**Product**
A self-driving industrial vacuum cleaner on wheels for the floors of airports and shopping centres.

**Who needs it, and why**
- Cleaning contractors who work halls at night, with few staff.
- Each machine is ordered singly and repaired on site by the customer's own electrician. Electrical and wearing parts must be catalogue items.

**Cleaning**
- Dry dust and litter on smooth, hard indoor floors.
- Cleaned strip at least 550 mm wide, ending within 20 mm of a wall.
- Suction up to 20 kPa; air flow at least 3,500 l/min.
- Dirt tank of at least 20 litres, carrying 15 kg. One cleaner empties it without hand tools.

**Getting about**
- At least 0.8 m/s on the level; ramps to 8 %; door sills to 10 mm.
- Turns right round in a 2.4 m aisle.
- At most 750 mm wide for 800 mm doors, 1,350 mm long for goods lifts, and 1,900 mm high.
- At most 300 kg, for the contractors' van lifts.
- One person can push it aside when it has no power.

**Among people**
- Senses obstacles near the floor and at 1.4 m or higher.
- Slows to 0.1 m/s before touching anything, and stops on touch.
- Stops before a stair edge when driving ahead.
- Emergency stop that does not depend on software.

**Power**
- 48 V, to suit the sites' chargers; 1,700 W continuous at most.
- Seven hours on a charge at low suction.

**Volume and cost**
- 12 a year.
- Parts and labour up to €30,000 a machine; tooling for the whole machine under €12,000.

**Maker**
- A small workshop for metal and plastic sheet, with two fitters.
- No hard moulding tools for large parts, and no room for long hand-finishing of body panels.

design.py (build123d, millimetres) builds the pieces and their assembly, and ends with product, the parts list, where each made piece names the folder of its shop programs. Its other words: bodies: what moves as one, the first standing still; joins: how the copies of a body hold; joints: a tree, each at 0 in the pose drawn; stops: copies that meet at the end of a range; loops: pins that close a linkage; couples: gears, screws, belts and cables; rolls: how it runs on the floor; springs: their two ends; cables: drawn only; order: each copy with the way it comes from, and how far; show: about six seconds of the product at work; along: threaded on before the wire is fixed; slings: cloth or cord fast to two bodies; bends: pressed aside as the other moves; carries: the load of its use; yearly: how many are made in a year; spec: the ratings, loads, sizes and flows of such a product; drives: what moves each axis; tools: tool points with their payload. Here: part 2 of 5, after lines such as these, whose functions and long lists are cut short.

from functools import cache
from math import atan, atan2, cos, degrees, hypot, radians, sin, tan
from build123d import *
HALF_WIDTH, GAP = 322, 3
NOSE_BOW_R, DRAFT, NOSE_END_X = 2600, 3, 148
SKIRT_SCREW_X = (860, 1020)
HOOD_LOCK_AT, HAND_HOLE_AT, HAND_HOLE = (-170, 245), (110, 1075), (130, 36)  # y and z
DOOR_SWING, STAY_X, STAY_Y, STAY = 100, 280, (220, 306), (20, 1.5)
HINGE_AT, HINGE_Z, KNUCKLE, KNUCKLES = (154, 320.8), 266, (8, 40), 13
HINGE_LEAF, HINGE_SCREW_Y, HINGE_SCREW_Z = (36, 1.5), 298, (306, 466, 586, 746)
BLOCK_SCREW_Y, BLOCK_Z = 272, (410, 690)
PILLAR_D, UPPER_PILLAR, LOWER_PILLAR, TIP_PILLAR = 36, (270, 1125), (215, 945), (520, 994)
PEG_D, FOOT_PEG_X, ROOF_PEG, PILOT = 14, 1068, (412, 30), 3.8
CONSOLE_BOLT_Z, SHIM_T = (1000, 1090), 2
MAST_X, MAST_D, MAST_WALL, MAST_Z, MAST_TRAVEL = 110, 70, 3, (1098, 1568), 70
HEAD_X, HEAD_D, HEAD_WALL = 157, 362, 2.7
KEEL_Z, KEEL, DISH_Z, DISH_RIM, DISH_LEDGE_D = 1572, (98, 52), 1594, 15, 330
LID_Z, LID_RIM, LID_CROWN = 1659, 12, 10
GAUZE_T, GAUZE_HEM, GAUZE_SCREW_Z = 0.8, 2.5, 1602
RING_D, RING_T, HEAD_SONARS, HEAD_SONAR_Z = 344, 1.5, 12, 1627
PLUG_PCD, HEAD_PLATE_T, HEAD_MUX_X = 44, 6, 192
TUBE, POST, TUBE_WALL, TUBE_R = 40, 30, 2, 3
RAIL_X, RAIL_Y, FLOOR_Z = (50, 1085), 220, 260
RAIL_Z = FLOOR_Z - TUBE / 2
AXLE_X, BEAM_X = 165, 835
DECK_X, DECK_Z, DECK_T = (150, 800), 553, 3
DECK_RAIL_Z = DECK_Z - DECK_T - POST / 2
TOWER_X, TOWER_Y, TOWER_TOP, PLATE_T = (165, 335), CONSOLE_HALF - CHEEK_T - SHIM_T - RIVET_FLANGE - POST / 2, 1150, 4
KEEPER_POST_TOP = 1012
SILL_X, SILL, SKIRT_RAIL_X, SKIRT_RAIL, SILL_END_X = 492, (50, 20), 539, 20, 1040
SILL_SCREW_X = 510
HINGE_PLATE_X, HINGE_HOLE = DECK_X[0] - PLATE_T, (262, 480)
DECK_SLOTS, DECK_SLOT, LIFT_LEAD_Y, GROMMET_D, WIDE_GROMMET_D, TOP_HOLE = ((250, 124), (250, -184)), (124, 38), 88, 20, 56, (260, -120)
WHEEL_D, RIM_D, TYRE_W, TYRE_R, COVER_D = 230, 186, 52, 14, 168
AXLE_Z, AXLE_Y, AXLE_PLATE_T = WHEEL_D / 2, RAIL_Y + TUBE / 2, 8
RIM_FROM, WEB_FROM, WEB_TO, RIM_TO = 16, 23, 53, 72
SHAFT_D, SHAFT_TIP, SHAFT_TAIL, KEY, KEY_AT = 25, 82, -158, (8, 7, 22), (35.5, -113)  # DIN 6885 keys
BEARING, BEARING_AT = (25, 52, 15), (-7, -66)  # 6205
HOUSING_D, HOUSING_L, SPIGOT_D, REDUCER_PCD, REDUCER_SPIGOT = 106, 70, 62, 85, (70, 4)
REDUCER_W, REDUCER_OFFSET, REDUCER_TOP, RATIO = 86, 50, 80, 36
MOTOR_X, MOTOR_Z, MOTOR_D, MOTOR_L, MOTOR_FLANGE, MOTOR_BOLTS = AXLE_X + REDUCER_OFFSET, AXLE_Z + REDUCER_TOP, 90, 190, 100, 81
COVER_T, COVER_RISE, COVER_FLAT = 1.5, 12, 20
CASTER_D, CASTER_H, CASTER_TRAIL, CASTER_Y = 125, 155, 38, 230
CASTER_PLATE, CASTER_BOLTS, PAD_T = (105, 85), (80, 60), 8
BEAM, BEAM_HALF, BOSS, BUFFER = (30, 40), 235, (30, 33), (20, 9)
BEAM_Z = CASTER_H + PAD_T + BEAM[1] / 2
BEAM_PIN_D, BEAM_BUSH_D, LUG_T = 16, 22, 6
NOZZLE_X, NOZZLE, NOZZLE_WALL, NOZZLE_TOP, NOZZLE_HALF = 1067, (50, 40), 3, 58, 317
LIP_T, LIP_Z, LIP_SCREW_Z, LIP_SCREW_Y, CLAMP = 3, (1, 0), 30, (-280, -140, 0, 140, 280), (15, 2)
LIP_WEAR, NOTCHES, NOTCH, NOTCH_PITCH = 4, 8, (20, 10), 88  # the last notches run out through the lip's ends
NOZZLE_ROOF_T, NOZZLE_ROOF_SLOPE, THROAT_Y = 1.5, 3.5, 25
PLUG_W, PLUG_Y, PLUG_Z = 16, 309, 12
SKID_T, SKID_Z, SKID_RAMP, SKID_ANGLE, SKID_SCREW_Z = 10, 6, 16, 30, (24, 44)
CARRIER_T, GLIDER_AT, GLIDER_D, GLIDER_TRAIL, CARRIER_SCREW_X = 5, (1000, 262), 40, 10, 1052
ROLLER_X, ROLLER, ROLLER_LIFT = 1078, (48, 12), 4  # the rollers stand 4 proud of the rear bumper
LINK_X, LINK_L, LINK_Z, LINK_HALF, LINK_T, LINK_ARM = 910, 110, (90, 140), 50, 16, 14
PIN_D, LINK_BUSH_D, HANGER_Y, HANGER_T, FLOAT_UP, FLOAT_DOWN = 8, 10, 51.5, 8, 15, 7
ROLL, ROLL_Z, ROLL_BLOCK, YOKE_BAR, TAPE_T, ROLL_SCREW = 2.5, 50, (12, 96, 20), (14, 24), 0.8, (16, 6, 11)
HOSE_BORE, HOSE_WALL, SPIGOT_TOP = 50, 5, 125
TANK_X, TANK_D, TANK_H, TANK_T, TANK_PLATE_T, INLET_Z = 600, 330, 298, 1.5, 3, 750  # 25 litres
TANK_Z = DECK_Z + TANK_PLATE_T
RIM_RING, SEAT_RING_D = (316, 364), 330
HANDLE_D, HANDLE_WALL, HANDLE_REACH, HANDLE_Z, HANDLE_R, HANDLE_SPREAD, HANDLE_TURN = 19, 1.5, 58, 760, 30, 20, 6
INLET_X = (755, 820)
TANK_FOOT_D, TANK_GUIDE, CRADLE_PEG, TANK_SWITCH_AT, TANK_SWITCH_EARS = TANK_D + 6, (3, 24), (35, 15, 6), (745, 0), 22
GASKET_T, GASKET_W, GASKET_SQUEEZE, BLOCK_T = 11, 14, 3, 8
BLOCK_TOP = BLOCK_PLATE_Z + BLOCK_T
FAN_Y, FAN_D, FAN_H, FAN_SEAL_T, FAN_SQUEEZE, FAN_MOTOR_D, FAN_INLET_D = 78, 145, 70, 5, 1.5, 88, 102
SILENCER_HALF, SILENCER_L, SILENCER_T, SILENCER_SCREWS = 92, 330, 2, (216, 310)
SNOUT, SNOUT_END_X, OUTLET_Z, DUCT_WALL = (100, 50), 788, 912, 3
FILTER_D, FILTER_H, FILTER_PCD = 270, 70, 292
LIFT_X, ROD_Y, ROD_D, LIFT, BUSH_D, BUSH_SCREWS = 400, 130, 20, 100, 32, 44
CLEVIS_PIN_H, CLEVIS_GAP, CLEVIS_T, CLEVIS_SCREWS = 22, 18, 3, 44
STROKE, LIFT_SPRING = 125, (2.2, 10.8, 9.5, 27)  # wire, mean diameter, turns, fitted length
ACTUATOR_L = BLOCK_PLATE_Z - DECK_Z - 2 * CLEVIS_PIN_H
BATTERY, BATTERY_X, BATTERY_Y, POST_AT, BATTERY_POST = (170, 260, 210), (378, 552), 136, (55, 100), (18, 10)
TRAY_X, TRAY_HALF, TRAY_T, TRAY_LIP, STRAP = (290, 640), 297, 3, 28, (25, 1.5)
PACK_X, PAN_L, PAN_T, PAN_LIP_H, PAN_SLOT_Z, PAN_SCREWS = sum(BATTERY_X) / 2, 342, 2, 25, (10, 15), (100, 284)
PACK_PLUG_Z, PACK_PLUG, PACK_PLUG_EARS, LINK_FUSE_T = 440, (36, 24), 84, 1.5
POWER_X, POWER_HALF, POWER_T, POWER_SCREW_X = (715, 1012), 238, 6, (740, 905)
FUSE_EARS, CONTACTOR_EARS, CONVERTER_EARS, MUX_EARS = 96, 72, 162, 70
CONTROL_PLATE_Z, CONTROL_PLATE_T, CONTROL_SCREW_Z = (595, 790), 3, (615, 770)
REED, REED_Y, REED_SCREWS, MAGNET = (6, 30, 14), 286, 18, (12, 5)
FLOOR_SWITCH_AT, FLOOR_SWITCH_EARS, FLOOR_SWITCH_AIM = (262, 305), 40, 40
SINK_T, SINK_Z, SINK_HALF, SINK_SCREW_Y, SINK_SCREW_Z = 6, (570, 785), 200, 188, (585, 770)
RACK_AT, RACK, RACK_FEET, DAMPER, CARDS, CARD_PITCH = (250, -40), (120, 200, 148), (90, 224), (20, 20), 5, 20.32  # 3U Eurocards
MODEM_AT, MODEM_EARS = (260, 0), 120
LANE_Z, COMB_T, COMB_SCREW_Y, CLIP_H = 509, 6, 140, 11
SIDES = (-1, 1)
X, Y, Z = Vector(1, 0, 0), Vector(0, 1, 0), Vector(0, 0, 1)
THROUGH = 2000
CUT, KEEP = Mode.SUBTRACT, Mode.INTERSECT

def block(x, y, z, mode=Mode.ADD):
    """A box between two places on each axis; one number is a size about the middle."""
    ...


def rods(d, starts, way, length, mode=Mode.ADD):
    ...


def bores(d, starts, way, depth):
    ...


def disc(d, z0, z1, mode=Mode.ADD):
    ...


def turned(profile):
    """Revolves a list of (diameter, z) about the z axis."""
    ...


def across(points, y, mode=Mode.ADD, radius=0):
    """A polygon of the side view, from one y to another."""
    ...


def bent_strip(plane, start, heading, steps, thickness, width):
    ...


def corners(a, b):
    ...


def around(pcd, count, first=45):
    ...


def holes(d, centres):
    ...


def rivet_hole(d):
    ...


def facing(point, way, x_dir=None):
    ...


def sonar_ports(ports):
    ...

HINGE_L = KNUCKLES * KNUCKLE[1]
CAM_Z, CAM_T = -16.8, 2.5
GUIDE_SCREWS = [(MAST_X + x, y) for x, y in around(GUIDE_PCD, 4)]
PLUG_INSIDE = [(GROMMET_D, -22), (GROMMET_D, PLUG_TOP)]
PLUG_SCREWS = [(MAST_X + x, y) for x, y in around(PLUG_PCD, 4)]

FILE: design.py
def rimmed(z, depth, inset):
    """The drafted rim of the head's dish or lid, from its ledge at z; depth is signed."""
    way, r = (1 if depth > 0 else -1), HEAD_D / 2 - inset
    reach = depth + way * (8 if inset else 0)
    with BuildSketch(Plane.XZ) as section:
        wide = lambda h: r - (abs(depth) - abs(h)) * tan(radians(DRAFT))
        Polygon((0, z + way * inset), (wide(inset), z + way * inset), (wide(reach), z + reach), (0, z + reach), align=None)
        fillet([v for v in section.vertices() if v.X > 1 and abs(v.Y - z - way * inset) < 0.01], HEAD_WALL + 2 - inset)
    revolve(section.sketch, Axis.Z)


@cache
def dish_body(inset):
    with BuildPart() as body:
        rimmed(DISH_Z, DISH_RIM, inset)
        with BuildSketch(Plane.XY.offset(KEEL_Z + inset)) as keel:
            Ellipse(*KEEL)
        with BuildSketch(Plane.XY.offset(DISH_Z + inset)) as ledge:
            Circle(DISH_LEDGE_D / 2)
        loft([keel.sketch, ledge.sketch], ruled=True)
    return body.part


def make_head_dish():
    with BuildPart() as dish:
        add(dish_body(0))
        add(dish_body(HEAD_WALL), mode=CUT)
        bores(4.5, [(x - HEAD_X, y, KEEL_Z) for x, y in PLUG_SCREWS], Z, 2 * HEAD_WALL)
        bores(PLUG_INSIDE[0][0], [(MAST_X - HEAD_X, 0, KEEL_Z)], Z, 2 * HEAD_WALL)
        bores(rivet_hole(3), [(-HEAD_D, 0, GAUZE_SCREW_Z)], X, 2 * HEAD_D)
    return dish.part


@cache
def lid_body(inset):
    with BuildPart() as body:
        rimmed(LID_Z, -LID_RIM, inset)
        with BuildSketch(Plane.XZ):
            with BuildLine():
                crown = TangentArc((0, LID_Z + LID_CROWN - inset), (DISH_LEDGE_D / 2, LID_Z - inset), tangent=X)
                Polyline(crown @ 1, (0, LID_Z - inset), crown @ 0)
            make_face()
        revolve(axis=Axis.Z)
    return body.part


def make_head_lid():
    with BuildPart() as lid:
        add(lid_body(0))
        add(lid_body(HEAD_WALL), mode=CUT)
    return lid.part


def make_head_gauze():
    with BuildPart() as gauze:
        disc(HEAD_D + 0.1 + 2 * GAUZE_T, DISH_Z, LID_Z - 1)
        disc(HEAD_D + 0.1 + 4 * GAUZE_T, LID_Z - 1 - GAUZE_HEM, LID_Z - 1)
        disc(HEAD_D + 0.1, DISH_Z, LID_Z, CUT)
        bores(3.4, [(-HEAD_D, 0, GAUZE_SCREW_Z)], X, 2 * HEAD_D)
    return gauze.part


RING_Z = (DISH_Z + HEAD_WALL, LID_Z - HEAD_WALL)
RING_TURN = 180 / HEAD_SONARS  # the ring's seam lies between two ports, so that sonars look straight ahead, astern and to both sides
HEAD_PORTS = [(Vector(HEAD_X + x, y, HEAD_SONAR_Z), Vector(x, y).normalized()) for x, y in around(RING_D + 10, HEAD_SONARS, 0)]


def make_sonar_ring():
    with BuildPart() as ring:
        disc(RING_D, *RING_Z)
        disc(RING_D - 2 * RING_T, *RING_Z, CUT)
        sonar_ports([((point - X * HEAD_X).rotate(Axis.Z, -RING_TURN), normal.rotate(Axis.Z, -RING_TURN)) for point, normal in HEAD_PORTS])
    return ring.part


HEAD_PLATE_TOP = KEEL_Z + HEAD_WALL + HEAD_PLATE_T


def make_head_plate():
    with BuildPart() as plate:
        with BuildSketch():
            with Locations((HEAD_X, 0)):
                Ellipse(KEEL[0] - 3, KEEL[1] - 3)
            holes(4.5, PLUG_SCREWS)
            holes(PLUG_INSIDE[0][0], [(MAST_X, 0)])
            holes(4, [(HEAD_MUX_X + s * MUX_EARS / 2, 0) for s in SIDES])
        extrude(amount=HEAD_PLATE_T)
    return plate.part


# ==== Frame: welded steel tube and plate
def square_tube(size, length, vent=False):
    """Along z from 0. A tube that is welded shut at both ends gets a vent."""
    width, height = size if isinstance(size, tuple) else (size, size)
    with BuildSketch() as section:
        RectangleRounded(width, height, TUBE_R)
        RectangleRounded(width - 2 * TUBE_WALL, height - 2 * TUBE_WALL, TUBE_R - TUBE_WALL, mode=CUT)
    extrude(section.sketch, length)
    if vent:
        bores(4, [(0, 0, 40)], X, width)


def lengthwise(x, y, z):
    """Lays a tube along x, with its own y upward."""
    return facing((x, y, z), X, Y)


def make_main_rail():
    with BuildPart() as rail:
        square_tube(TUBE, RAIL_X[1] - RAIL_X[0])
        bores(4, [(0, 0, x - RAIL_X[0]) for x in POWER_SCREW_X], Y, TUBE)
        bores(PEG_D + 1, [(0, 0, FOOT_PEG_X - RAIL_X[0])], Y, TUBE)
    return rail.part


def make_cross_member():
    with BuildPart() as member:
        square_tube(TUBE, 2 * RAIL_Y - TUBE, vent=True)
    return member.part


def make_deck_post():
    with BuildPart() as post:
        square_tube(POST, DECK_RAIL_Z - POST / 2 - FLOOR_Z)
        bores(4, [(0, 0, PACK_PLUG_Z + s * PACK_PLUG_EARS / 2 - FLOOR_Z) for s in SIDES], Y, POST)
    return post.part


def make_deck_rail():
    with BuildPart() as rail:
        square_tube(POST, DECK_X[1] - DECK_X[0])
        bores(8, [(0, 0, STAY_X - DECK_X[0])], Y, POST)  # clears the check strap's bolt
    return rail.part


def make_deck_cross():
    with BuildPart() as member:
        square_tube(POST, 2 * RAIL_Y - POST)
        bores(4, [(-POST, 0, RAIL_Y - POST / 2 + s * COMB_SCREW_Y) for s in SIDES], X, 2 * POST)
    return member.part


def make_tower_post():
    with BuildPart() as post:
        square_tube(POST, TOWER_TOP - DECK_Z)
        bores(rivet_hole(6), [(0, 0, z - DECK_Z) for z in CONSOLE_BOLT_Z], Y, POST)
        bores(4, [(0, 0, z - DECK_Z) for z in CONTROL_SCREW_Z], Y, POST)
    return post.part


def make_keeper_post():
    with BuildPart() as post:
        square_tube(POST, KEEPER_POST_TOP - DECK_Z)
        bores(5.5, [(0, 0, TIP_PILLAR[1] - DECK_Z)], Y, POST)
        bores(12, [(0, 0, TIP_PILLAR[1] - DECK_Z)], -Y, POST)  # lets the screw's head in
    return post.part


def make_sill():
    with BuildPart() as sill:
        square_tube(SILL, SILL_END_X - SILL_X)
        bores(4, [(0, 0, SILL_SCREW_X - SILL_X)], X, SILL[0])
    return sill.part


def make_skirt_rail():
    with BuildPart() as rail:
        square_tube(SKIRT_RAIL, SILL_END_X - SKIRT_RAIL_X)
        bores(4, [(0, 0, x - SKIRT_RAIL_X) for x in SKIRT_SCREW_X], -Y, SKIRT_RAIL)
    return rail.part


CRADLE_PEGS = [(TANK_X + x, y) for x, y in around(TANK_FOOT_D + CRADLE_PEG[0] + 1, 4) if x > 0]
CLEVIS_HOLES = [(LIFT_X, s * CLEVIS_SCREWS / 2) for s in SIDES]
STAY_BOLTS, STAY_SCREWS = ([(STAY_X, s * y) for s in SIDES] for y in STAY_Y)
RODS = [(LIFT_X, s * ROD_Y) for s in SIDES]
RACK_HOLES = [(RACK_AT[0] + x, RACK_AT[1] + y) for x, y in corners(*RACK_FEET)]


def plan_rectangle(x, half, radius):
    with Locations((sum(x) / 2, 0)):
        RectangleRounded(x[1] - x[0], 2 * half, radius)


def make_deck():
    with BuildPart() as deck:
        with BuildSketch():
            plan_rectangle(DECK_X, RAIL_Y + POST / 2, 2)
            holes(TANK_D - 90, [(TANK_X, 0)])
            with Locations(*DECK_SLOTS):
                SlotOverall(*DECK_SLOT, mode=CUT)
            holes(GROMMET_D, [(LIFT_X, LIFT_LEAD_Y)])
            holes(9, RODS)
            holes(6.6, CRADLE_PEGS + CLEVIS_HOLES)
            holes(5.5, RACK_HOLES)
            holes(5, STAY_BOLTS)
            holes(12, [TANK_SWITCH_AT])
            holes(3, ear_holes(TANK_SWITCH_AT, TANK_SWITCH_EARS))
        extrude(amount=DECK_T)
    return deck.part


MODEM_HOLES = [(MODEM_AT[0], MODEM_AT[1] + s * MODEM_EARS / 2) for s in SIDES]


def make_top_plate():
    with BuildPart() as plate:
        with BuildSketch():
            plan_rectangle((MAST_X - 62, LIFT_X + 36), TOWER_Y + POST / 2, 10)
            holes(MAST_D + 6, [(MAST_X, 0)])
            holes(ROD_D + 0.3, RODS)
            holes(PEG_D + 1, [(ROOF_PEG[0], s * ROOF_PEG[1]) for s in SIDES])
            holes(WIDE_GROMMET_D, [TOP_HOLE])
            holes(5, GUIDE_SCREWS)
            holes(4, MODEM_HOLES)
        extrude(amount=PLATE_T)
    return plate.part


def side_holes(d, centres, thickness):
    bores(d, [(x, -thickness, z) for x, z in centres], Y, 2 * thickness)


def make_axle_plate():
    with BuildPart() as plate:
        with BuildSketch(Plane.XZ) as outline:
            Polygon((-62, FLOOR_Z - 5 - AXLE_Z), (-62, -62), (50, -62), (127, 0), (127, 103), (185, 103), (185, FLOOR_Z - 5 - AXLE_Z), align=None)
            fillet([v for v in outline.vertices() if v.X < 150 and v.Y < 110], 40)
            holes(SPIGOT_D + 0.4, [(0, 0)])
            holes(9, around(REDUCER_PCD, 4))
        extrude(amount=AXLE_PLATE_T / 2, both=True)
    return plate.part


def make_hinge_plate():
    inner, outer, step = RAIL_Y - 5, HINGE_AT[1] - 9, DECK_Z + 8
    with BuildPart() as plate:
        with BuildSketch(Plane.YZ):
            Polygon((inner, HINGE_Z), (outer, HINGE_Z), (outer, HINGE_Z + HINGE_L), (TOWER_Y - 5, HINGE_Z + HINGE_L), (TOWER_Y - 5, step), (inner, step), align=None)
            holes(4, [(HINGE_SCREW_Y, z) for z in HINGE_SCREW_Z])
            holes(5.5, [(BLOCK_SCREW_Y, z) for z in BLOCK_Z])
            holes(4, [(SINK_SCREW_Y, z) for z in SINK_SCREW_Z] + [(FLOOR_SWITCH_AT[0] + s * FLOOR_SWITCH_EARS / 2, FLOOR_SWITCH_AT[1]) for s in SIDES])
            holes(GROMMET_D, [HINGE_HOLE])
        extrude(amount=PLATE_T / 2, both=True)
    return plate.part


def make_beam_lug():
    with BuildPart() as lug:
        with BuildSketch(Plane.YZ) as outline:
            Polygon((-17, -17), (17, -17), (36, FLOOR_Z - 10 - BEAM_Z), (-36, FLOOR_Z - 10 - BEAM_Z), align=None)
            fillet(outline.vertices().group_by(Axis.Y)[0], 12)
            holes(BEAM_PIN_D + 0.2, [(0, 0)])
        extrude(amount=LUG_T / 2, both=True)
    return lug.part


def stop_pin_at(z, angle):
    """Where a pin stands that a link's back meets at that angle."""
    place = Vector(35, (LINK_T + PIN_D) / 2 * (1 if angle > 0 else -1)).rotate(Axis.Z, angle)
    return LINK_X + place.X, z + place.Y


HANGER_PINS = [(LINK_X, z) for z in LINK_Z] + [stop_pin_at(LINK_Z[1], FLOAT_UP), stop_pin_at(LINK_Z[0], -FLOAT_DOWN)]
TOOL_PINS = [(LINK_X + LINK_L, z) for z in LINK_Z]


def make_tool_hanger():
    """Welded up the back of the cross member and, by a foot that clears the rocking beam, along its underside"""
    root, seat, top, low = BEAM_X + TUBE / 2, FLOOR_Z - TUBE, FLOOR_Z - 1, LINK_Z[0] - 30
    toe, sole, front, back = root - TUBE + TUBE_R, seat - 12, LINK_X - 18, LINK_X + 48
    with BuildPart() as hanger:
        with BuildSketch(Plane.XZ) as outline:
            Polygon((root, top), (root, seat), (toe, seat), (toe, sole), (root, sole), (front, 160), (front, low), (back, low), (back, 185), (root + 40, top), align=None)
            fillet([v for v in outline.vertices() if v.X >= front], 3)
            fillet(outline.vertices().sort_by_distance((root, seat))[0], TUBE_R)
            fillet(outline.vertices().sort_by_distance((root, sole))[0], 20)
            holes(PIN_D + 0.2, HANGER_PINS)
        extrude(amount=HANGER_T / 2, both=True)
    return hanger.part


KEEPER_T, KEEPER_Y = 3, HALF_WIDTH + CAM_Z + 0.1
KEEPER_X = TIP_PILLAR[0] - POST / 2
KEEPER = dict(plane=Plane.XY, start=(KEEPER_X - KEEPER_T / 2, RAIL_Y - 8), heading=90, thickness=KEEPER_T, steps=[KEEPER_Y - 3 - RAIL_Y + 8, (-90, 3), 28])
DOOR_BUFFER, REED_X = (20, 13), KEEPER_X - KEEPER_T  # the shut door squeezes the foam by 3, which holds the cam against its keeper


def make_lock_keeper():
    with BuildPart() as keeper:
        bent_strip(**KEEPER, width=36)
        bores(3, [(REED_X, REED_Y + s * REED_SCREWS / 2, 0) for s in SIDES], X, KEEPER_T)
    return keeper.part


def make_hood_keeper():
    """The hood's cam turns up under its nose."""
    end, nose = RAIL_X[1], HOOD_LOCK_AT[1] + 6
    with BuildPart() as keeper:
        across([(end - 40, RAIL_Z - 15), (end, RAIL_Z - 15), (end + 5, nose), (end + 23, nose), (end + 17, nose + 22), (end - 40, FLOOR_Z - 5)], (-PLATE_T / 2, PLATE_T / 2), radius=2)
    return keeper.part


TANK_GUIDE_R, TANK_GUIDE_WRAP = TANK_FOOT_D / 2 + 1, 50
TANK_RAIL = dict(plane=Plane.XY, start=Vector(-12, TANK_GUIDE_R + TANK_GUIDE[0] / 2).rotate(Axis.Z, TANK_GUIDE_WRAP), heading=TANK_GUIDE_WRAP, thickness=TANK_GUIDE[0],
                 steps=[12, (-TANK_GUIDE_WRAP, TANK_GUIDE_R), 20, (8, 3), 150])


def make_tank_guide():
    """Two of them funnel the tank in from astern, and stop it under the gasket."""
    with BuildPart() as guide:
        bent_strip(**TANK_RAIL, width=TANK_GUIDE[1])
    return guide.part


TRAY = dict(plane=Plane.XZ, start=(TRAY_X[0] - TRAY_T / 2, TRAY_LIP), heading=-90, thickness=TRAY_T,
            steps=[TRAY_LIP - TRAY_T - 3, (90, 3), TRAY_X[1] - TRAY_X[0] - 6, (90, 3), TRAY_LIP - TRAY_T - 3])
PAN_Z, PAN_HOLES = FLOOR_Z + TRAY_T, [(s * PAN_SCREWS[0] / 2, PAN_SCREWS[1]) for s in SIDES]
BATTERY_Z = PAN_Z + PAN_T


def make_battery_tray():
    with BuildPart() as tray:
        bent_strip(**TRAY, width=2 * TRAY_HALF)
        bores(6, [(PACK_X + x, s * y) for s in SIDES for x, y in PAN_HOLES], Z, TRAY_T)
        bores(24, RODS, Z, TRAY_T)  # a driver reaches the guide rods' screws through them
    return tray.part


# ==== Drives
def on_axle(side, station=0):
    return facing((AXLE_X, side * (AXLE_Y + station), AXLE_Z), Y * side, X)


RIM_OUTSIDE = [(RIM_D - 2, RIM_TO), (RIM_D, RIM_TO - 1), (RIM_D, RIM_FROM + 1), (RIM_D - 2, RIM_FROM)]
RIM_FRONT = [(COVER_D + 6, RIM_TO), (COVER_D + 4, RIM_TO - 1), (COVER_D + 4, WEB_TO), (SHAFT_D, WEB_TO), (SHAFT_D, WEB_FROM + 1)]
RIM_BACK = [(COVER_D - 2, RIM_FROM), (COVER_D - 4, RIM_FROM + 1), (COVER_D - 4, WEB_FROM), (SHAFT_D + 2, WEB_FROM), (SHAFT_D, WEB_FROM + 1)]
KEYWAY_TO, KEYSEAT_TO = 15.8, 8.5


def make_wheel_rim():
    with BuildPart() as rim:
        turned(RIM_OUTSIDE + RIM_BACK + RIM_FRONT[-2::-1])
        block((0, KEYWAY_TO), KEY[0], THROUGH, CUT)
    return rim.part


def make_tyre():
    with BuildPart() as tyre:
        disc(WHEEL_D, -TYRE_W / 2, TYRE_W / 2)
        fillet(tyre.edges().filter_by(GeomType.CIRCLE), TYRE_R)
        disc(RIM_D + 0.1, -TYRE_W, TYRE_W, CUT)
    return tyre.part


def cover_profile():
    """The inside of the hub cover, from its centre to its rim."""
    with BuildLine(mode=Mode.PRIVATE) as line:
        flat = Line((0, 0), (COVER_FLAT / 2, 0))
        TangentArc(flat @ 1, (COVER_D / 2 - 0.4, COVER_RISE), tangent=X)
    return line.wire()


def make_hub_cover():
    inside = cover_profile()
    rim = inside @ 1 + (inside % 1).rotate(Axis.Z, -90) * COVER_T
    with BuildPart() as cover:
        with BuildSketch(Plane.XZ):
            with BuildLine():
                add(inside)
                Polyline((0, 0), (0, -COVER_T), (COVER_FLAT / 2, -COVER_T))
                TangentArc((COVER_FLAT / 2, -COVER_T), rim, tangent=X)
                Line(rim, inside @ 1)
            make_face()
        revolve(axis=Axis.Z)
        disc(5.5, -COVER_T, 1, CUT)
    return cover.part


SEAT, COLLAR_D, COLLAR_FROM, NUT_D = SHAFT_D - 0.02, 32, BEARING_AT[0] + BEARING[2], 16
SHAFT_HEAD = [(NUT_D - 2.4, SHAFT_TIP), (NUT_D, SHAFT_TIP - 1.2), (NUT_D, WEB_TO - 4),
              (SEAT - 2, WEB_TO - 4), (SEAT, WEB_TO - 5), (SEAT, WEB_FROM), (COLLAR_D, WEB_FROM)]
SHAFT_SHANK = [(SEAT - 2, SHAFT_TAIL), (SEAT, SHAFT_TAIL + 1), (SEAT, BEARING_AT[1] - 1), (SHAFT_D + 0.01, BEARING_AT[1]), (SHAFT_D + 0.01, COLLAR_FROM), (COLLAR_D, COLLAR_FROM)]
TIP_SCREW, TAIL_SCREW = (5, 12), (8, 23)


def key_outlines(stations, play=0):
    with BuildSketch(Plane.YZ.offset(KEYSEAT_TO), mode=Mode.PRIVATE) as outline:
        with Locations(*[(0, z) for z in stations]):
            SlotOverall(KEY[2] + play, KEY[0], rotation=90)
    return outline.sketch


def make_wheel_shaft():
    with BuildPart() as shaft:
        turned([(0, SHAFT_TIP), *SHAFT_HEAD, *SHAFT_SHANK[::-1], (0, SHAFT_TAIL)])
        extrude(key_outlines(KEY_AT, 0.2), KEY[1], dir=X, mode=CUT)
        bores(TIP_SCREW[0], [(0, 0, SHAFT_TIP)], -Z, TIP_SCREW[1] + 3)
        bores(TAIL_SCREW[0], [(0, 0, SHAFT_TAIL)], Z, TAIL_SCREW[1])
    return shaft.part


def make_key():
    with BuildPart() as key:
        extrude(key_outlines([0]), KEY[1], dir=X)
    return key.part


HOUSING_NOSE = COLLAR_FROM + 4
HOUSING_OUTSIDE = [(SPIGOT_D - 2, HOUSING_NOSE), (SPIGOT_D, HOUSING_NOSE - 1), (SPIGOT_D, 0), (HOUSING_D - 2, 0), (HOUSING_D, -1), (HOUSING_D, -HOUSING_L)]
HOUSING_INSIDE = [(REDUCER_SPIGOT[0] + 1.1, -HOUSING_L), (REDUCER_SPIGOT[0] + 0.1, 0.5 - HOUSING_L), (REDUCER_SPIGOT[0] + 0.1, BEARING_AT[1] + 0.2), (BEARING[1] + 1.6, BEARING_AT[1] + 0.2),
                  (BEARING[1], BEARING_AT[1] + 1), (BEARING[1], COLLAR_FROM), (45, COLLAR_FROM), (45, HOUSING_NOSE)]


def make_bearing_housing():
    with BuildPart() as housing:
        turned(HOUSING_OUTSIDE + HOUSING_INSIDE)
        bores(9, around(REDUCER_PCD, 4), -Z, HOUSING_L)
    return housing.part


def make_ring(outer, inner, length):
    with BuildPart() as ring:
        disc(outer, 0, length)
        disc(inner, 0, length, CUT)
    return ring.part


SPACER_L = BEARING_AT[0] - BEARING_AT[1] - BEARING[2]
INNER_SPACER, OUTER_SPACER, END_WASHER = (32, SHAFT_D + 0.3, SPACER_L), (BEARING[1] - 0.2, 46, SPACER_L - 0.2), (33, 9, 4)
WHEEL_WASHER = (44, NUT_D + 1, 8)
REDUCER_HALF = REDUCER_W / 2 + REDUCER_SPIGOT[1]
END_WASHER_AT = BEARING_AT[1] - 2 * REDUCER_HALF - END_WASHER[2]


def make_inner_spacer():
    return make_ring(*INNER_SPACER)


def make_outer_spacer():
    return make_ring(*OUTER_SPACER)


def make_wheel_washer():
    return make_ring(*WHEEL_WASHER)


def make_end_washer():
    return make_ring(*END_WASHER)


REDUCER_FACE_HOLES = [(x, s * REDUCER_W / 2, z) for s in SIDES for x, z in around(REDUCER_PCD, 4)]

REDUCER_TOP_HOLES = [(REDUCER_OFFSET + x, y, REDUCER_TOP) for x, y in corners(MOTOR_BOLTS, MOTOR_BOLTS)]


def make_reducer_case():
    with BuildPart() as case:
        rods(112, [(0, -REDUCER_W / 2, 0)], Y, REDUCER_W)
        rods(REDUCER_SPIGOT[0], [(0, -REDUCER_HALF, 0)], Y, 2 * REDUCER_HALF)
        rods(62, [(REDUCER_OFFSET, 0, -56)], Z, REDUCER_TOP + 56)
        rods(68, [(REDUCER_OFFSET, 0, z) for z in range(-45, 55, 15)], Z, 4)
        block((REDUCER_OFFSET - MOTOR_FLANGE / 2, REDUCER_OFFSET + MOTOR_FLANGE / 2), MOTOR_FLANGE, (REDUCER_TOP - 12, REDUCER_TOP))
        bores(82, [(0, -14, 0)], Y, 28)
        bores(33.1, [(0, 2 - REDUCER_HALF, 0)], Y, 2 * REDUCER_HALF - 4)
        bores(45, [(0, y, 0) for y in (-REDUCER_HALF, REDUCER_HALF - 2)], Y, 2)
        bores(19.5, [(REDUCER_OFFSET, 0, -46)], Z, REDUCER_TOP + 46)
        bores(26.1, [(REDUCER_OFFSET, 0, 45)], Z, REDUCER_TOP)
        bores(35.2, [(REDUCER_OFFSET, 0, 47.9)], Z, 11.2)
        bores(60, [(REDUCER_OFFSET, 0, REDUCER_TOP - 3)], Z, 3)
        for x, y, z in REDUCER_FACE_HOLES:
            bores(8, [(x, y, z)], Y * -y, 16)
        bores(8, REDUCER_TOP_HOLES, -Z, 12)
    return case.part


def make_reducer_wheel():
    with BuildPart() as wheel:
        disc(33, -REDUCER_HALF, REDUCER_HALF)
        disc(80, -13.9, 13.9)
        disc(SHAFT_D, -REDUCER_W, REDUCER_W, CUT)
        block((0, KEYWAY_TO), KEY[0], THROUGH, CUT)
    return wheel.part


def make_reducer_worm():
    """z = 0 is the motor's seat."""
    with BuildPart() as worm:
        disc(19.4, -REDUCER_TOP - 45.9, -4)
        disc(26, 45.1 - REDUCER_TOP, -4)
        disc(35, 48 - REDUCER_TOP, 59 - REDUCER_TOP)  # locating bearing
        disc(14, -32, 0, CUT)
        block((0, 9.3), 5, (-32, 0), CUT)
    return worm.part


def make_motor_stator():
    with BuildPart() as stator:
        with BuildSketch():
            RectangleRounded(MOTOR_FLANGE, MOTOR_FLANGE, 6)
            holes(9, corners(MOTOR_BOLTS, MOTOR_BOLTS))
        extrude(amount=10)
        disc(59.9, -2.5, 0)
        disc(MOTOR_D, 10, MOTOR_L)
        rods(20, [(0, -MOTOR_D / 2 - 5, MOTOR_L - 22)], Y, MOTOR_D + 10)  # brush caps
        block((0, MOTOR_D / 2 + 12), 30, (MOTOR_L - 60, MOTOR_L - 30))  # power socket
        disc(62, 20, MOTOR_L - 14, CUT)
        disc(14.1, -3, MOTOR_L, CUT)
    return stator.part


BRAKE_L, ENCODER_L = 38, 32


def make_motor_rotor():
    with BuildPart() as rotor:
        disc(14, -30, MOTOR_L + BRAKE_L + 18)
        block((0, 9), 5, (-28, -6))
        disc(60, 20.1, MOTOR_L - 50)  # armature
        disc(34, MOTOR_L - 50, MOTOR_L - 14.1)  # commutator
        disc(64, MOTOR_L + 3, MOTOR_L + 9)  # brake disc
        disc(46, MOTOR_L + BRAKE_L + 12, MOTOR_L + BRAKE_L + 13)  # code disc
    return rotor.part


def make_motor_brake():
    with BuildPart() as brake:
        disc(84, MOTOR_L, MOTOR_L + BRAKE_L)
        block((0, 54), 14, (MOTOR_L + 14, MOTOR_L + 26))  # socket
        block((-48, -40), 10, (MOTOR_L + 8, MOTOR_L + BRAKE_L + 35))  # hand release
        disc(66, MOTOR_L, MOTOR_L + 9.2, CUT)
        disc(16, MOTOR_L, MOTOR_L + BRAKE_L, CUT)
    return brake.part


def make_motor_encoder():
    base = MOTOR_L + BRAKE_L
    with BuildPart() as encoder:
        disc(58, base, base + ENCODER_L)
        fillet(encoder.edges().sort_by(Axis.Z)[-1], 4)
        rods(12, [(0, 0, base + ENCODER_L)], Z, 8)  # socket
        disc(50, base, base + 22, CUT)
    return encoder.part


# ==== Casters and their beam
def make_rocking_beam():
    with BuildPart() as beam:
        square_tube(BEAM, 2 * BEAM_HALF)
        bores(BOSS[0] + 0.3, [(-BEAM[0], 0, BEAM_HALF)], X, 2 * BEAM[0])
    return beam.part


BEAM_BOSS = (BOSS[0], BEAM_BUSH_D, BOSS[1])


def make_beam_boss():
    return make_ring(*BEAM_BOSS)


def make_flanged_bush(bore, outer, length, flange_d, flange_t):
    with BuildPart() as bush:
        turned([(bore, flange_t), (flange_d, flange_t), (flange_d, 0), (outer, 0), (outer, 0.5 - length), (outer - 0.6, -length), (bore, -length)])
    return bush.part


def make_caster_pad():
    with BuildPart() as pad:
        with BuildSketch():
            RectangleRounded(*CASTER_PLATE, 8)
            holes(8, corners(*CASTER_BOLTS))
        extrude(amount=PAD_T)
    return pad.part


def make_caster_plate():
    with BuildPart() as plate:
        with BuildSketch(Plane.XY.offset(CASTER_H - 3)):
            RectangleRounded(*CASTER_PLATE, 10)
            holes(9, corners(*CASTER_BOLTS))
        extrude(amount=3)
        turned([(0, CASTER_H - 3), (70, CASTER_H - 3), (66, CASTER_H - 9), (20, CASTER_H - 9), (20, CASTER_H - 20), (40, CASTER_H - 20), (40, CASTER_H - 23), (0, CASTER_H - 23)])
    return plate.part


def make_caster_fork():
    axle, crown = CASTER_D / 2, CASTER_H - 19.9
    with BuildPart() as fork:
        turned([(20.1, crown), (72, crown), (72, crown + 5), (64, CASTER_H - 9.1), (20.1, CASTER_H - 9.1)])
        for s in SIDES:
            across([(-42, crown + 6), (-CASTER_TRAIL - 14, axle - 14), (-CASTER_TRAIL + 12, axle - 14), (33, crown - 20), (33, crown + 6)], (s * 19, s * 22), radius=9)
        rods(12, [(-CASTER_TRAIL, -23, axle)], Y, 46)
    return fork.part


def make_caster_core():
    with BuildPart() as core:
        turned([(12.1, -18.8), (30, -18.8), (34, -6), (90, -6), (94, -15), (105, -15), (105, 15), (94, 15), (90, 6), (34, 6), (30, 18.8), (12.1, 18.8)])
    return core.part


def make_caster_tread():
    with BuildPart() as tread:
        disc(CASTER_D, -16, 16)
        fillet(tread.edges().filter_by(GeomType.CIRCLE), 7)
        disc(105, -16, 16, CUT)
    return tread.part


E_CLIPS = {PIN_D: (7, 14, 0.9), BEAM_PIN_D: (12, 23, 1.3)}  # DIN 6799: groove, outside, thickness
LINK_GRIP, CLEVIS_GRIP, BEAM_GRIP = 2 * (HANGER_Y + HANGER_T), CLEVIS_GAP + 2 * CLEVIS_T, TUBE + 2 * LUG_T


def pin_outside(d, grip):
    """A headed pin from its tip to its head; z = 0 is under the head."""
    return [(d - 1.25, -grip - 4), (d - 0.05, -grip - 3.4), (d - 0.05, 0), (d + 4, 0), (d + 4, 3)]


def clip_groove(d, face, way):
    """The groove of an E-clip, just beyond the face that it keeps the pin in."""
    groove, _, clip = E_CLIPS[d]
    walls = sorted(face + way * step for step in (0.3, 0.35 + clip))
    disc(d + 1, *walls, CUT)
    disc(groove, *walls)


def headed_pin(d, grip):
    with BuildPart() as pin:
        turned([(0, -grip - 4), *pin_outside(d, grip), (0, 3)])
        clip_groove(d, -grip, -1)
    return pin.part


def make_beam_pin():
    return headed_pin(BEAM_PIN_D, BEAM_GRIP)


def make_link_pin():
    with BuildPart() as pin:
        disc(PIN_D, -LINK_GRIP / 2 - 4, LINK_GRIP / 2 + 4)
        chamfer(pin.edges().filter_by(GeomType.CIRCLE), 0.6)
        for s in SIDES:
            clip_groove(PIN_D, s * LINK_GRIP / 2, s)
    return pin.part


def make_clevis_pin():
    return headed_pin(PIN_D, CLEVIS_GRIP)


# ==== Floor tool
NOZZLE_LOW, NOZZLE_INNER = NOZZLE_TOP - NOZZLE[1], NOZZLE[0] - 2 * NOZZLE_WALL
PLUG_HOLES = [(CARRIER_SCREW_X, PLUG_Y), (ROLLER_X, PLUG_Y)]
CARRIER_HOLES = [(x - NOZZLE_X, s * y) for s in SIDES for x, y in PLUG_HOLES]


def make_nozzle():
    with BuildPart() as nozzle:
        block(NOZZLE[0], 2 * NOZZLE_HALF, (-NOZZLE[1], 0))
        block(NOZZLE_INNER, THROUGH, (-NOZZLE[1], -NOZZLE_WALL), CUT)
        bores(NOZZLE_INNER - 2, [(0, 0, 0)], -Z, NOZZLE_WALL)
        bores(6.6, CARRIER_HOLES, -Z, NOZZLE_WALL)
        bores(rivet_hole(3), [(-NOZZLE[0], y, LIP_SCREW_Z - NOZZLE_TOP) for y in LIP_SCREW_Y], X, 2 * NOZZLE[0])
    return nozzle.part


PLUG_H, PLUG_HOLE_DEPTH = NOZZLE_TOP - NOZZLE_WALL - PLUG_Z, 16


def make_nozzle_plug():
    """Closes an end of the nozzle and takes the screws of carrier and skid."""
    with BuildPart() as plug:
        block(NOZZLE_INNER - 0.4, PLUG_W, (-PLUG_H, 0))
        bores(6, [(x - NOZZLE_X, 0) for x, _ in PLUG_HOLES], -Z, PLUG_HOLE_DEPTH)
        bores(5, [(0, -PLUG_W / 2, z - PLUG_Z - PLUG_H) for z in SKID_SCREW_Z], Y, PLUG_W)
    return plug.part


ROOF_FROM, ROOF_BEND = PLUG_Y - PLUG_W / 2 - 0.3, 3 + NOZZLE_ROOF_T / 2
ROOF_L = (ROOF_FROM - THROAT_Y - ROOF_BEND) / cos(radians(NOZZLE_ROOF_SLOPE))
ROOF_RISE = ROOF_L * sin(radians(NOZZLE_ROOF_SLOPE)) + ROOF_BEND * cos(radians(NOZZLE_ROOF_SLOPE))
NOZZLE_ROOF = dict(plane=Plane.YZ, start=(ROOF_FROM, PLUG_Z + NOZZLE_ROOF_T / 2), heading=180 - NOZZLE_ROOF_SLOPE, thickness=NOZZLE_ROOF_T,
                   steps=[ROOF_L, (NOZZLE_ROOF_SLOPE - 90, 3), PLUG_H - ROOF_RISE - NOZZLE_ROOF_T / 2])


def make_nozzle_roof():
    with BuildPart() as roof:
        bent_strip(**NOZZLE_ROOF, width=NOZZLE_INNER - 0.2)
    return roof.part


def make_skid():
    """Ramps ahead, astern and outward lift the tool over a sill."""
    half, slope = NOZZLE[0] / 2, tan(radians(SKID_ANGLE))
    side = [(half, SKID_Z), (half + SKID_RAMP, SKID_Z + SKID_RAMP * slope), (half + SKID_RAMP, NOZZLE_LOW + 2), (half, NOZZLE_TOP - 1)]
    with BuildPart() as skid:
        across(side + [(-x, z) for x, z in side[::-1]], (0, SKID_T), radius=3)
        split(bisect_by=Plane((0, 1, SKID_Z), z_dir=(0, -slope, 1)))
        bores(5.5, [(0, 0, z) for z in SKID_SCREW_Z], Y, SKID_T)
    return skid.part


ROLL_X = NOZZLE_X - NOZZLE[0] / 2 - ROLL_BLOCK[0]
YOKE_X = ROLL_X - TAPE_T - 0.1


def make_roll_block():
    with BuildPart() as pad:
        block((0, ROLL_BLOCK[0]), *ROLL_BLOCK[1:])
        bores(ROLL_SCREW[1], [(0, 0, 0)], X, ROLL_BLOCK[0])
    return pad.part


def make_yoke_bar():
    with BuildPart() as bar:
        block((-YOKE_BAR[0], 0), 2 * HANGER_Y, YOKE_BAR[1])
        bores(LINK_BUSH_D, [(0, 0, 0)], -X, YOKE_BAR[0])
    return bar.part


def make_slide_tape():
    """The roll block bears on it when something drags at an end of the nozzle."""
    with BuildPart() as tape:
        block((0, TAPE_T), *ROLL_BLOCK[1:])
        bores(LINK_BUSH_D + 1, [(0, 0, 0)], X, TAPE_T)
    return tape.part


def make_roll_screw():
    shoulder, d, length = ROLL_SCREW
    with BuildPart() as screw:
        turned([(0, -shoulder - length), (d, -shoulder - length), (d, -shoulder), (PIN_D - 0.02, -shoulder), (PIN_D - 0.02, 0), (13, 0), (13, 5.5), (0, 5.5)])
        socket(4, 5.5, 3.3)
    return screw.part


def make_nozzle_spigot():
    return make_ring(HOSE_BORE, HOSE_BORE - 6, SPIGOT_TOP - NOZZLE_TOP)


def make_tool_lug():
    """A cheek of the yoke. Its toe stands over the nozzle, and ends the roll."""
    x, low, heel, toe = LINK_X + LINK_L, ROLL_Z - YOKE_BAR[1] / 2 - 2, YOKE_X + 3, NOZZLE_TOP + (HANGER_Y + HANGER_T) * tan(radians(ROLL))
    with BuildPart() as lug:
        across([(x - 9, low), (heel, low), (heel, toe), (NOZZLE_X, toe), (NOZZLE_X, toe + 8), (x + 14, LINK_Z[1] + 13), (x - 13, LINK_Z[1] + 13), (x - 13, LINK_Z[0] - 13)], (-HANGER_T / 2, HANGER_T / 2), radius=2)
        side_holes(PIN_D + 0.2, TOOL_PINS, HANGER_T)
    return lug.part


def lip_strip(low, thickness, slide=0):
    """A rubber lip has slots, to be set down as it wears."""
    block(thickness, 2 * NOZZLE_HALF, (low, LIP_TOP))
    with BuildSketch(Plane.YZ) as bolt_holes, Locations(*[(y, LIP_SCREW_Z) for y in LIP_SCREW_Y]):
        SlotCenterToCenter(slide, 3.4, rotation=90) if slide else Circle(3.4 / 2)
    extrude(bolt_holes.sketch, thickness, both=True, mode=CUT)


LIP_TOP = LIP_SCREW_Z + CLAMP[0] / 2


def make_front_lip():
    """Nearly all the air, and the litter with it, comes in through its notches."""
    with BuildPart() as lip:
        lip_strip(LIP_Z[0], LIP_T, LIP_WEAR)
        with BuildSketch(Plane.YZ), GridLocations(NOTCH_PITCH, 1, NOTCHES, 1):
            RectangleRounded(NOTCH[0], 2 * NOTCH[1], 4)
        extrude(amount=LIP_T, both=True, mode=CUT)
    return lip.part


def make_rear_lip():
    """It wipes the floor."""
    with BuildPart() as lip:
        lip_strip(LIP_Z[1], LIP_T, LIP_WEAR)
    return lip.part


def make_lip_clamp():
    with BuildPart() as clamp:
        lip_strip(LIP_TOP - CLAMP[0], CLAMP[1])
    return clamp.part


def make_tool_link():
    with BuildPart() as link:
        with BuildSketch() as plan:
            Rectangle(LINK_L + 18, 2 * LINK_HALF)
            with Locations(*[(s * LINK_L / 2, 0) for s in SIDES]):
                RectangleRounded(LINK_L - 24, 2 * (LINK_HALF - LINK_ARM), 10, mode=CUT)
        extrude(amount=LINK_T / 2, both=True)
        side_holes(LINK_BUSH_D, [(s * LINK_L / 2, 0) for s in SIDES], LINK_HALF)
    return link.part


def make_roller_carrier():
    """Drawn for the far end; turned over it serves the near one."""
    with BuildPart() as carrier:
        with BuildSketch():
            SlotCenterPoint(((CARRIER_SCREW_X + ROLLER_X) / 2, PLUG_Y), PLUG_HOLES[1], 30)
            SlotCenterPoint(((CARRIER_SCREW_X + GLIDER_AT[0]) / 2, (PLUG_Y + GLIDER_AT[1]) / 2), GLIDER_AT, 32)
            holes(6.6, PLUG_HOLES)
            holes(8.5, [GLIDER_AT])
        extrude(amount=CARRIER_T / 2, both=True)
    return carrier.part


CARRIER_TOP = NOZZLE_TOP + CARRIER_T
ROLLER_SLEEVE_L = ROLLER_LIFT + ROLLER[1] + 0.4
ROLLER_SLEEVE_OUTSIDE = [(9.3, ROLLER_SLEEVE_L), (9.9, ROLLER_SLEEVE_L - 0.3), (9.9, ROLLER_LIFT), (16, ROLLER_LIFT), (16, 0)]
ROLLER_OUTSIDE = [(ROLLER[0] - 5, ROLLER[1]), (ROLLER[0], ROLLER[1] - 2.5), (ROLLER[0], 0)]


def make_roller_sleeve():
    with BuildPart() as sleeve:
        turned(ROLLER_SLEEVE_OUTSIDE + [(6.2, 0), (6.2, ROLLER_SLEEVE_L)])
    return sleeve.part


def make_wall_roller():
    with BuildPart() as roller:
        turned(ROLLER_OUTSIDE + [(10.1, 0), (10.1, ROLLER[1])])
    return roller.part


def make_glider_stem():
    with BuildPart() as stem:
        top = NOZZLE_TOP
        turned([(0, top + 16), (8, top + 16), (8, top), (30, top), (32, top - 5), (10, top - 5), (10, top - 12), (16, top - 12), (16, top - 14), (0, top - 14)])
    return stem.part


def make_glider_fork():
    axle, crown = GLIDER_D / 2, NOZZLE_TOP - 11.9
    with BuildPart() as fork:
        turned([(10.1, crown), (32, crown), (32, NOZZLE_TOP - 5.1), (10.1, NOZZLE_TOP - 5.1)])
        for s in SIDES:
            across([(-13, crown + 3), (GLIDER_TRAIL - 8, axle - 6), (GLIDER_TRAIL + 7, axle - 6), (13, crown + 3)], (s * 9, s * 11), radius=3)
        rods(5, [(GLIDER_TRAIL, -12, axle)], Y, 24)
    return fork.part


def make_glider_wheel():
    with BuildPart() as wheel:
        disc(GLIDER_D, -8.7, 8.7)
        fillet(wheel.edges().filter_by(GeomType.CIRCLE), 4)
        disc(5.1, -9, 9, CUT)
    return wheel.part


HOSE_LAP = 35
HOSE_LINE = [(NOZZLE_X, SPIGOT_TOP - HOSE_LAP), (NOZZLE_X, 250), (905, INLET_Z), (INLET_X[1] - HOSE_LAP, INLET_Z)]


def make_hose():
    with BuildPart() as hose:
        with BuildLine(Plane.XZ) as run:
            FilletPolyline(*HOSE_LINE, radius=100)
        with BuildSketch(Plane((NOZZLE_X, 0, HOSE_LINE[0][1]))):
            Circle(HOSE_BORE / 2 + HOSE_WALL)
            Circle(HOSE_BORE / 2 - 0.2, mode=CUT)
        sweep(path=run.line)
    return hose.part


def make_hose_clip():
    r = HOSE_BORE / 2 + HOSE_WALL - 0.2
    with BuildPart() as clip:
        disc(2 * r + 1.6, -6, 6)
        rods(10, [(r + 5, -11, 0)], Y, 26)
        block((r + 3.5, r + 6.5), (15, 27), 20)  # wing
        disc(2 * r, -6, 6, CUT)
    return clip.part


# ==== Tank, motor block and lift
def make_tank_shell():
    with BuildPart() as shell:
        disc(TANK_D, 0, TANK_H)
        disc(TANK_D - 2 * TANK_T, 0, TANK_H, CUT)
        bores(HOSE_BORE + 0.4, [(0, 0, INLET_Z - TANK_Z)], X, TANK_D)
    return shell.part


def make_tank_bottom():
    with BuildPart() as bottom:
        disc(TANK_FOOT_D, 0, TANK_PLATE_T)
    return bottom.part


def make_tank_rim():
    return make_ring(RIM_RING[1], RIM_RING[0], TANK_PLATE_T)


def make_tank_inlet():
    return make_ring(HOSE_BORE, HOSE_BORE - 3, INLET_X[1] - INLET_X[0])


HANDLE_ROOT = Vector(0, TANK_D / 2).rotate(Axis.Z, HANDLE_SPREAD)
HANDLE_CORNER = HANDLE_ROOT * (TANK_D / 2 + HANDLE_REACH) / HANDLE_ROOT.Y


def make_tank_handle():
    """A level grip on two legs that stand square on the tank; it leaves 48 x 115 for the hand."""
    half = [(point.X, point.Y) for point in (HANDLE_ROOT, HANDLE_CORNER)]
    with BuildPart() as handle:
        with BuildLine() as run:
            FilletPolyline(*half, *[(-x, y) for x, y in half[::-1]], radius=HANDLE_R)
        with BuildSketch(Plane(HANDLE_ROOT, z_dir=HANDLE_ROOT)):
            Circle(HANDLE_D / 2)
            Circle(HANDLE_D / 2 - HANDLE_WALL, mode=CUT)
        sweep(path=run.line)
    return handle.part


CRADLE_OUTSIDE = [(CRADLE_PEG[1], CRADLE_PEG[2]), (CRADLE_PEG[0], 0.6), (CRADLE_PEG[0], 0)]
CRADLE_SINK = [(13.6, CRADLE_PEG[2]), (6.6, CRADLE_PEG[2] - 3.5)]


def make_cradle_peg():
    """The tank rides over its cone, and slides home down the other side."""
    with BuildPart() as peg:
        turned(CRADLE_OUTSIDE + [(CRADLE_SINK[1][0], 0)] + CRADLE_SINK[::-1])
    return peg.part


TANK_SWITCH_T = 5.5


def make_tank_switch():
    """Looks up through the deck at the tank's stern, which comes down only when the tank is home."""
    with BuildPart() as switch:
        block(16, TANK_SWITCH_EARS + 10, (0, TANK_SWITCH_T))
        disc(11, 0.5 - DECK_T, 0)
        bores(3.4, ear_holes((0, 0), TANK_SWITCH_EARS), Z, TANK_SWITCH_T)
    return switch.part


def make_tank_gasket():
    """Soft sponge of ASTM D1056 grade 2A0: at most 210 N squeeze it down to the seat ring."""
    return make_ring(SEAT_RING_D + 2 + 2 * GASKET_W, SEAT_RING_D + 2, GASKET_T)


def make_seat_ring():
    """Sets the gasket's squeeze, and leads the vacuum's 1,700 N into the tank's wall, past the lift."""
    return make_ring(SEAT_RING_D, RIM_RING[0], GASKET_T - GASKET_SQUEEZE)


FANS = [(TANK_X, s * FAN_Y) for s in SIDES]
FILTER_HOLES = [(TANK_X + x, y) for x, y in around(FILTER_PCD, 4, 0)]
SILENCER_HOLES = [(TANK_X + x, y) for x, y in corners(*SILENCER_SCREWS)]
BUSH_HOLES = [(x, y + s * BUSH_SCREWS / 2) for x, y in RODS for s in SIDES]


def make_motor_plate():
    with BuildPart() as plate:
        with BuildSketch():
            plan_rectangle((LIFT_X - 32, TANK_X + RIM_RING[1] / 2 + 2), RIM_RING[1] / 2 + 2, 30)
            holes(FAN_INLET_D, FANS)
            holes(BUSH_D + 0.4, RODS)
            holes(6.6, CLEVIS_HOLES)
            holes(5, FILTER_HOLES + SILENCER_HOLES + BUSH_HOLES)
        extrude(amount=BLOCK_T)
    return plate.part


def make_filter():
    with BuildPart() as cartridge:
        with BuildSketch(Plane.XY.offset(-FILTER_H + 3)):
            Polygon(*[p for pair in zip(around(FILTER_D, 90, 0), around(FILTER_D - 88, 90, 180 / 90)) for p in pair], align=None)
        extrude(amount=FILTER_H - 6)
        disc(FILTER_D + 2, -FILTER_H, 3 - FILTER_H)
        disc(FILTER_PCD + 18, -3, 0)
        disc(FILTER_D - 92, 3 - FILTER_H, 0, CUT)
        bores(5.5, around(FILTER_PCD, 4, 0), -Z, 3)
    return cartridge.part


FAN_Z = BLOCK_TOP + FAN_SEAL_T - FAN_SQUEEZE
SILENCER_H = FAN_H + 2 * (FAN_SEAL_T - FAN_SQUEEZE)


def make_fan_seal():
    return make_ring(FAN_D - 5, FAN_MOTOR_D + 16, FAN_SEAL_T)


def make_fan_housing():
    with BuildPart() as housing:
        disc(FAN_D, 0, FAN_H)
        disc(FAN_MOTOR_D - 4, FAN_H, FAN_H + 80)
        disc(FAN_D - 4, 2, FAN_H - 8, CUT)
        disc(40, 0, 2, CUT)
        disc(44, FAN_H + 4, FAN_H + 74, CUT)
        disc(10.1, 0, FAN_H + 80, CUT)
        with Locations((0, 0, FAN_H - 17)), PolarLocations(FAN_D / 2, 16):
            Box(10, 16, 10, mode=CUT)  # exhaust ports
    return housing.part


def make_fan_rotor():
    with BuildPart() as rotor:
        disc(10, 8, FAN_H + 90)
        for z in (8, 34):  # two impellers
            disc(FAN_D - 16, z + 9, z + 10)
            with Locations((0, 0, z + 4.5)), PolarLocations(42, 8):
                Box(42, 1.2, 9, rotation=(0, 0, 25))
        disc(42, FAN_H + 4.1, FAN_H + 73.9)
        with Locations((0, 0, FAN_H + 87)), PolarLocations(18, 6):
            Box(34, 1.2, 6)  # cooling fan
    return rotor.part


def make_fan_cap():
    with BuildPart() as cap:
        disc(FAN_MOTOR_D, FAN_H + 40, FAN_H + 95)
        block((-FAN_MOTOR_D / 2 - 12, 0), 22, (FAN_H + 44, FAN_H + 62))  # terminals
        disc(FAN_MOTOR_D - 4, FAN_H + 40, FAN_H + 93, CUT)
        with Locations((0, 0, FAN_H + 94)), PolarLocations(26, 12):
            Box(22, 5, 4, rotation=(0, 0, 20), mode=CUT)
    return cap.part


SILENCER_FOOT = SILENCER_SCREWS[0] / 2 + 10
SILENCER = dict(plane=Plane.XZ, start=(-SILENCER_FOOT, SILENCER_T / 2), heading=0, thickness=SILENCER_T, steps=[
    SILENCER_FOOT - SILENCER_HALF - 4, (90, 2), SILENCER_H - 6, (-90, 2), 2 * SILENCER_HALF - 4, (-90, 2), SILENCER_H - 6, (90, 2), SILENCER_FOOT - SILENCER_HALF - 4])
LINING, SNOUT_Z = (10, (SILENCER_L - SNOUT[0]) / 2 - 10, SILENCER_H - 10), OUTLET_Z - BLOCK_TOP


def make_silencer():
    """Clamps both fans between their seals, and leads their exhaust past foam to the snout."""
    with BuildPart() as silencer:
        bent_strip(**SILENCER, width=SILENCER_L)
        bores(FAN_MOTOR_D + 28, [(0, y, SILENCER_H) for _, y in FANS], Z, SILENCER_T)
        bores(5.5, corners(*SILENCER_SCREWS), Z, SILENCER_T)
        bore = [size - 2 * SILENCER_T for size in SNOUT]
        block((0, SILENCER_FOOT), bore[0], (SNOUT_Z - bore[1] / 2, SNOUT_Z + bore[1] / 2), CUT)
    return silencer.part


def make_silencer_end():
    half, top = SILENCER_HALF - 0.1, SILENCER_H - 0.1
    with BuildPart() as end:
        across([(-half, 0), (half, 0), (half, top), (-half, top)], (-SILENCER_T / 2, SILENCER_T / 2), radius=2)
    return end.part


def make_snout():
    with BuildPart() as snout:
        square_tube(SNOUT, SNOUT_END_X - TANK_X - SILENCER_HALF - SILENCER_T)
    return snout.part


def make_silencer_lining():
    with BuildPart() as lining:
        block(*LINING)
    return lining.part


ROD_L, ROD_SCREW = TOWER_TOP + PLATE_T + 6 - DECK_Z, (8, 20)


def make_guide_rod():
    with BuildPart() as rod:
        disc(ROD_D, 0, ROD_L)
        disc(ROD_SCREW[0], 0, ROD_SCREW[1] + 1, CUT)
    return rod.part


BUSH_FLANGE, BUSH_ENDS = 8, (-80, 100)  # nearly as long as the gasket's centre is far from the rods
BUSH_UPPER = [(BUSH_D - 2, BUSH_ENDS[1]), (BUSH_D, BUSH_ENDS[1] - 1), (BUSH_D, BUSH_FLANGE), (BUSH_SCREWS + 14, BUSH_FLANGE), (BUSH_SCREWS + 14, 0)]
BUSH_LOWER = [(BUSH_D - 2, BUSH_ENDS[0]), (BUSH_D, BUSH_ENDS[0] + 1), (BUSH_D, 0), (BUSH_SCREWS + 14, 0)]
BUSH_INSIDE = [(ROD_D + 1.8, BUSH_ENDS[1]), (ROD_D + 0.2, BUSH_ENDS[1] - 0.8), (ROD_D + 0.2, BUSH_ENDS[0])]


def make_guide_bush():
    with BuildPart() as bush:
        turned(BUSH_UPPER + BUSH_LOWER[-2::-1] + BUSH_INSIDE[::-1])
        bores(5.5, around(BUSH_SCREWS, 2, 90), Z, BUSH_FLANGE)
    return bush.part


CLEVIS_LEG = CLEVIS_PIN_H + 12 - CLEVIS_T - 3
CLEVIS = dict(plane=Plane.XZ, start=(-(CLEVIS_GAP + CLEVIS_T) / 2, CLEVIS_PIN_H + 12), heading=-90, thickness=CLEVIS_T, steps=[CLEVIS_LEG, (90, 3), CLEVIS_GAP - 6, (90, 3), CLEVIS_LEG])


def make_clevis():
    with BuildPart() as clevis:
        bent_strip(**CLEVIS, width=CLEVIS_SCREWS + 20)
        bores(PIN_D + 0.2, [(-CLEVIS_GAP, 0, CLEVIS_PIN_H)], X, 2 * CLEVIS_GAP)
        bores(6.6, [(0, y) for _, y in CLEVIS_HOLES], Z, CLEVIS_T)
    return clevis.part


def make_lift_spring():
    """Two of them hold the upper clevis to the motor plate with 250 N. The actuator's limit switch is set 3 past the seat, where they press with 400 N."""
    wire, mean, turns, fitted = LIFT_SPRING
    with BuildPart() as spring:
        with BuildLine():
            coil = Helix(fitted / turns, fitted, mean / 2)
        with BuildSketch(Plane(coil @ 0, z_dir=coil % 0)):
            Circle(wire / 2)
        sweep(path=coil, is_frenet=True)
        block(2 * mean, 2 * mean, (0, fitted), KEEP)
    return spring.part


def actuator_eye(z, neck):
    rods(20, [(0.2 - CLEVIS_GAP / 2, 0, z)], X, CLEVIS_GAP - 0.4)
    block(CLEVIS_GAP - 2, 16, (z, z + neck))
    block(CLEVIS_GAP - 6.4, 20, (z, z + (CLEVIS_T + 0.2 - CLEVIS_PIN_H) * neck / abs(neck)))  # square tongue
    bores(PIN_D + 0.1, [(-CLEVIS_GAP, 0, z)], X, 2 * CLEVIS_GAP)


ACTUATOR_TUBE, ACTUATOR_BORE = ACTUATOR_L - 50, (64, 204)


def make_actuator_case():
    with BuildPart() as case:
        with BuildSketch(Plane.XY.offset(17)):
            SlotCenterPoint((0, 22), (0, 0), 44)
        extrude(amount=42)
        disc(36, 59, ACTUATOR_TUBE)
        rods(40, [(0, 44, 59)], Z, 95)
        disc(26, *ACTUATOR_BORE, CUT)
        disc(20.1, ACTUATOR_BORE[0], ACTUATOR_TUBE, CUT)
        actuator_eye(0, 17)
    return case.part


def make_actuator_rod():
    """With the block on the tank, what the lift leaves of the stroke is still to spare."""
    nut = (ACTUATOR_BORE[0] + STROKE - LIFT, ACTUATOR_BORE[1] - LIFT)
    with BuildPart() as rod:
        disc(20, nut[0], ACTUATOR_L - 20)
        disc(25.8, *nut)
        actuator_eye(ACTUATOR_L, -20)
    return rod.part


# ==== Supply and controls
POST_TOP = BATTERY[2] + BATTERY_POST[1]
TERMINALS = [(POST_AT[0], s * POST_AT[1], POST_TOP) for s in SIDES]


def make_battery():
    width, length, height = BATTERY
    with BuildPart() as battery:
        with BuildSketch():
            RectangleRounded(width - 4, length - 4, 6)
        extrude(amount=height - 25)
        with BuildSketch(Plane.XY.offset(height - 25)):
            RectangleRounded(width, length, 8)
        extrude(amount=25)
        rods(BATTERY_POST[0], TERMINALS, -Z, BATTERY_POST[1])
        bores(6, TERMINALS, -Z, 14)
        rods(16, [(-45, 38 * k - 95, height) for k in range(6)], Z, 2)  # valves
    return battery.part


def make_battery_pan():
    """Two batteries are strapped to it and wired on the bench; the pack slides in under the deck, and is screwed down at the door."""
    with BuildPart() as pan:
        with BuildSketch():
            with Locations((0, TRAY_HALF)):
                RectangleRounded(PAN_L, TRAY_HALF - 1, 3, align=(Align.CENTER, Align.MAX))
            holes(6.6, PAN_HOLES)
        extrude(amount=PAN_T)
    return pan.part


def make_pan_lip():
    with BuildPart() as lip:
        block(PAN_L - 10, PAN_T, (0, PAN_LIP_H))
        with BuildSketch(Plane.XZ), Locations(*[(x - PACK_X, sum(PAN_SLOT_Z) / 2) for x in BATTERY_X]):
            SlotCenterToCenter(STRAP[0] + 1, PAN_SLOT_Z[1] - PAN_SLOT_Z[0])
        extrude(amount=PAN_T, both=True, mode=CUT)
    return lip.part
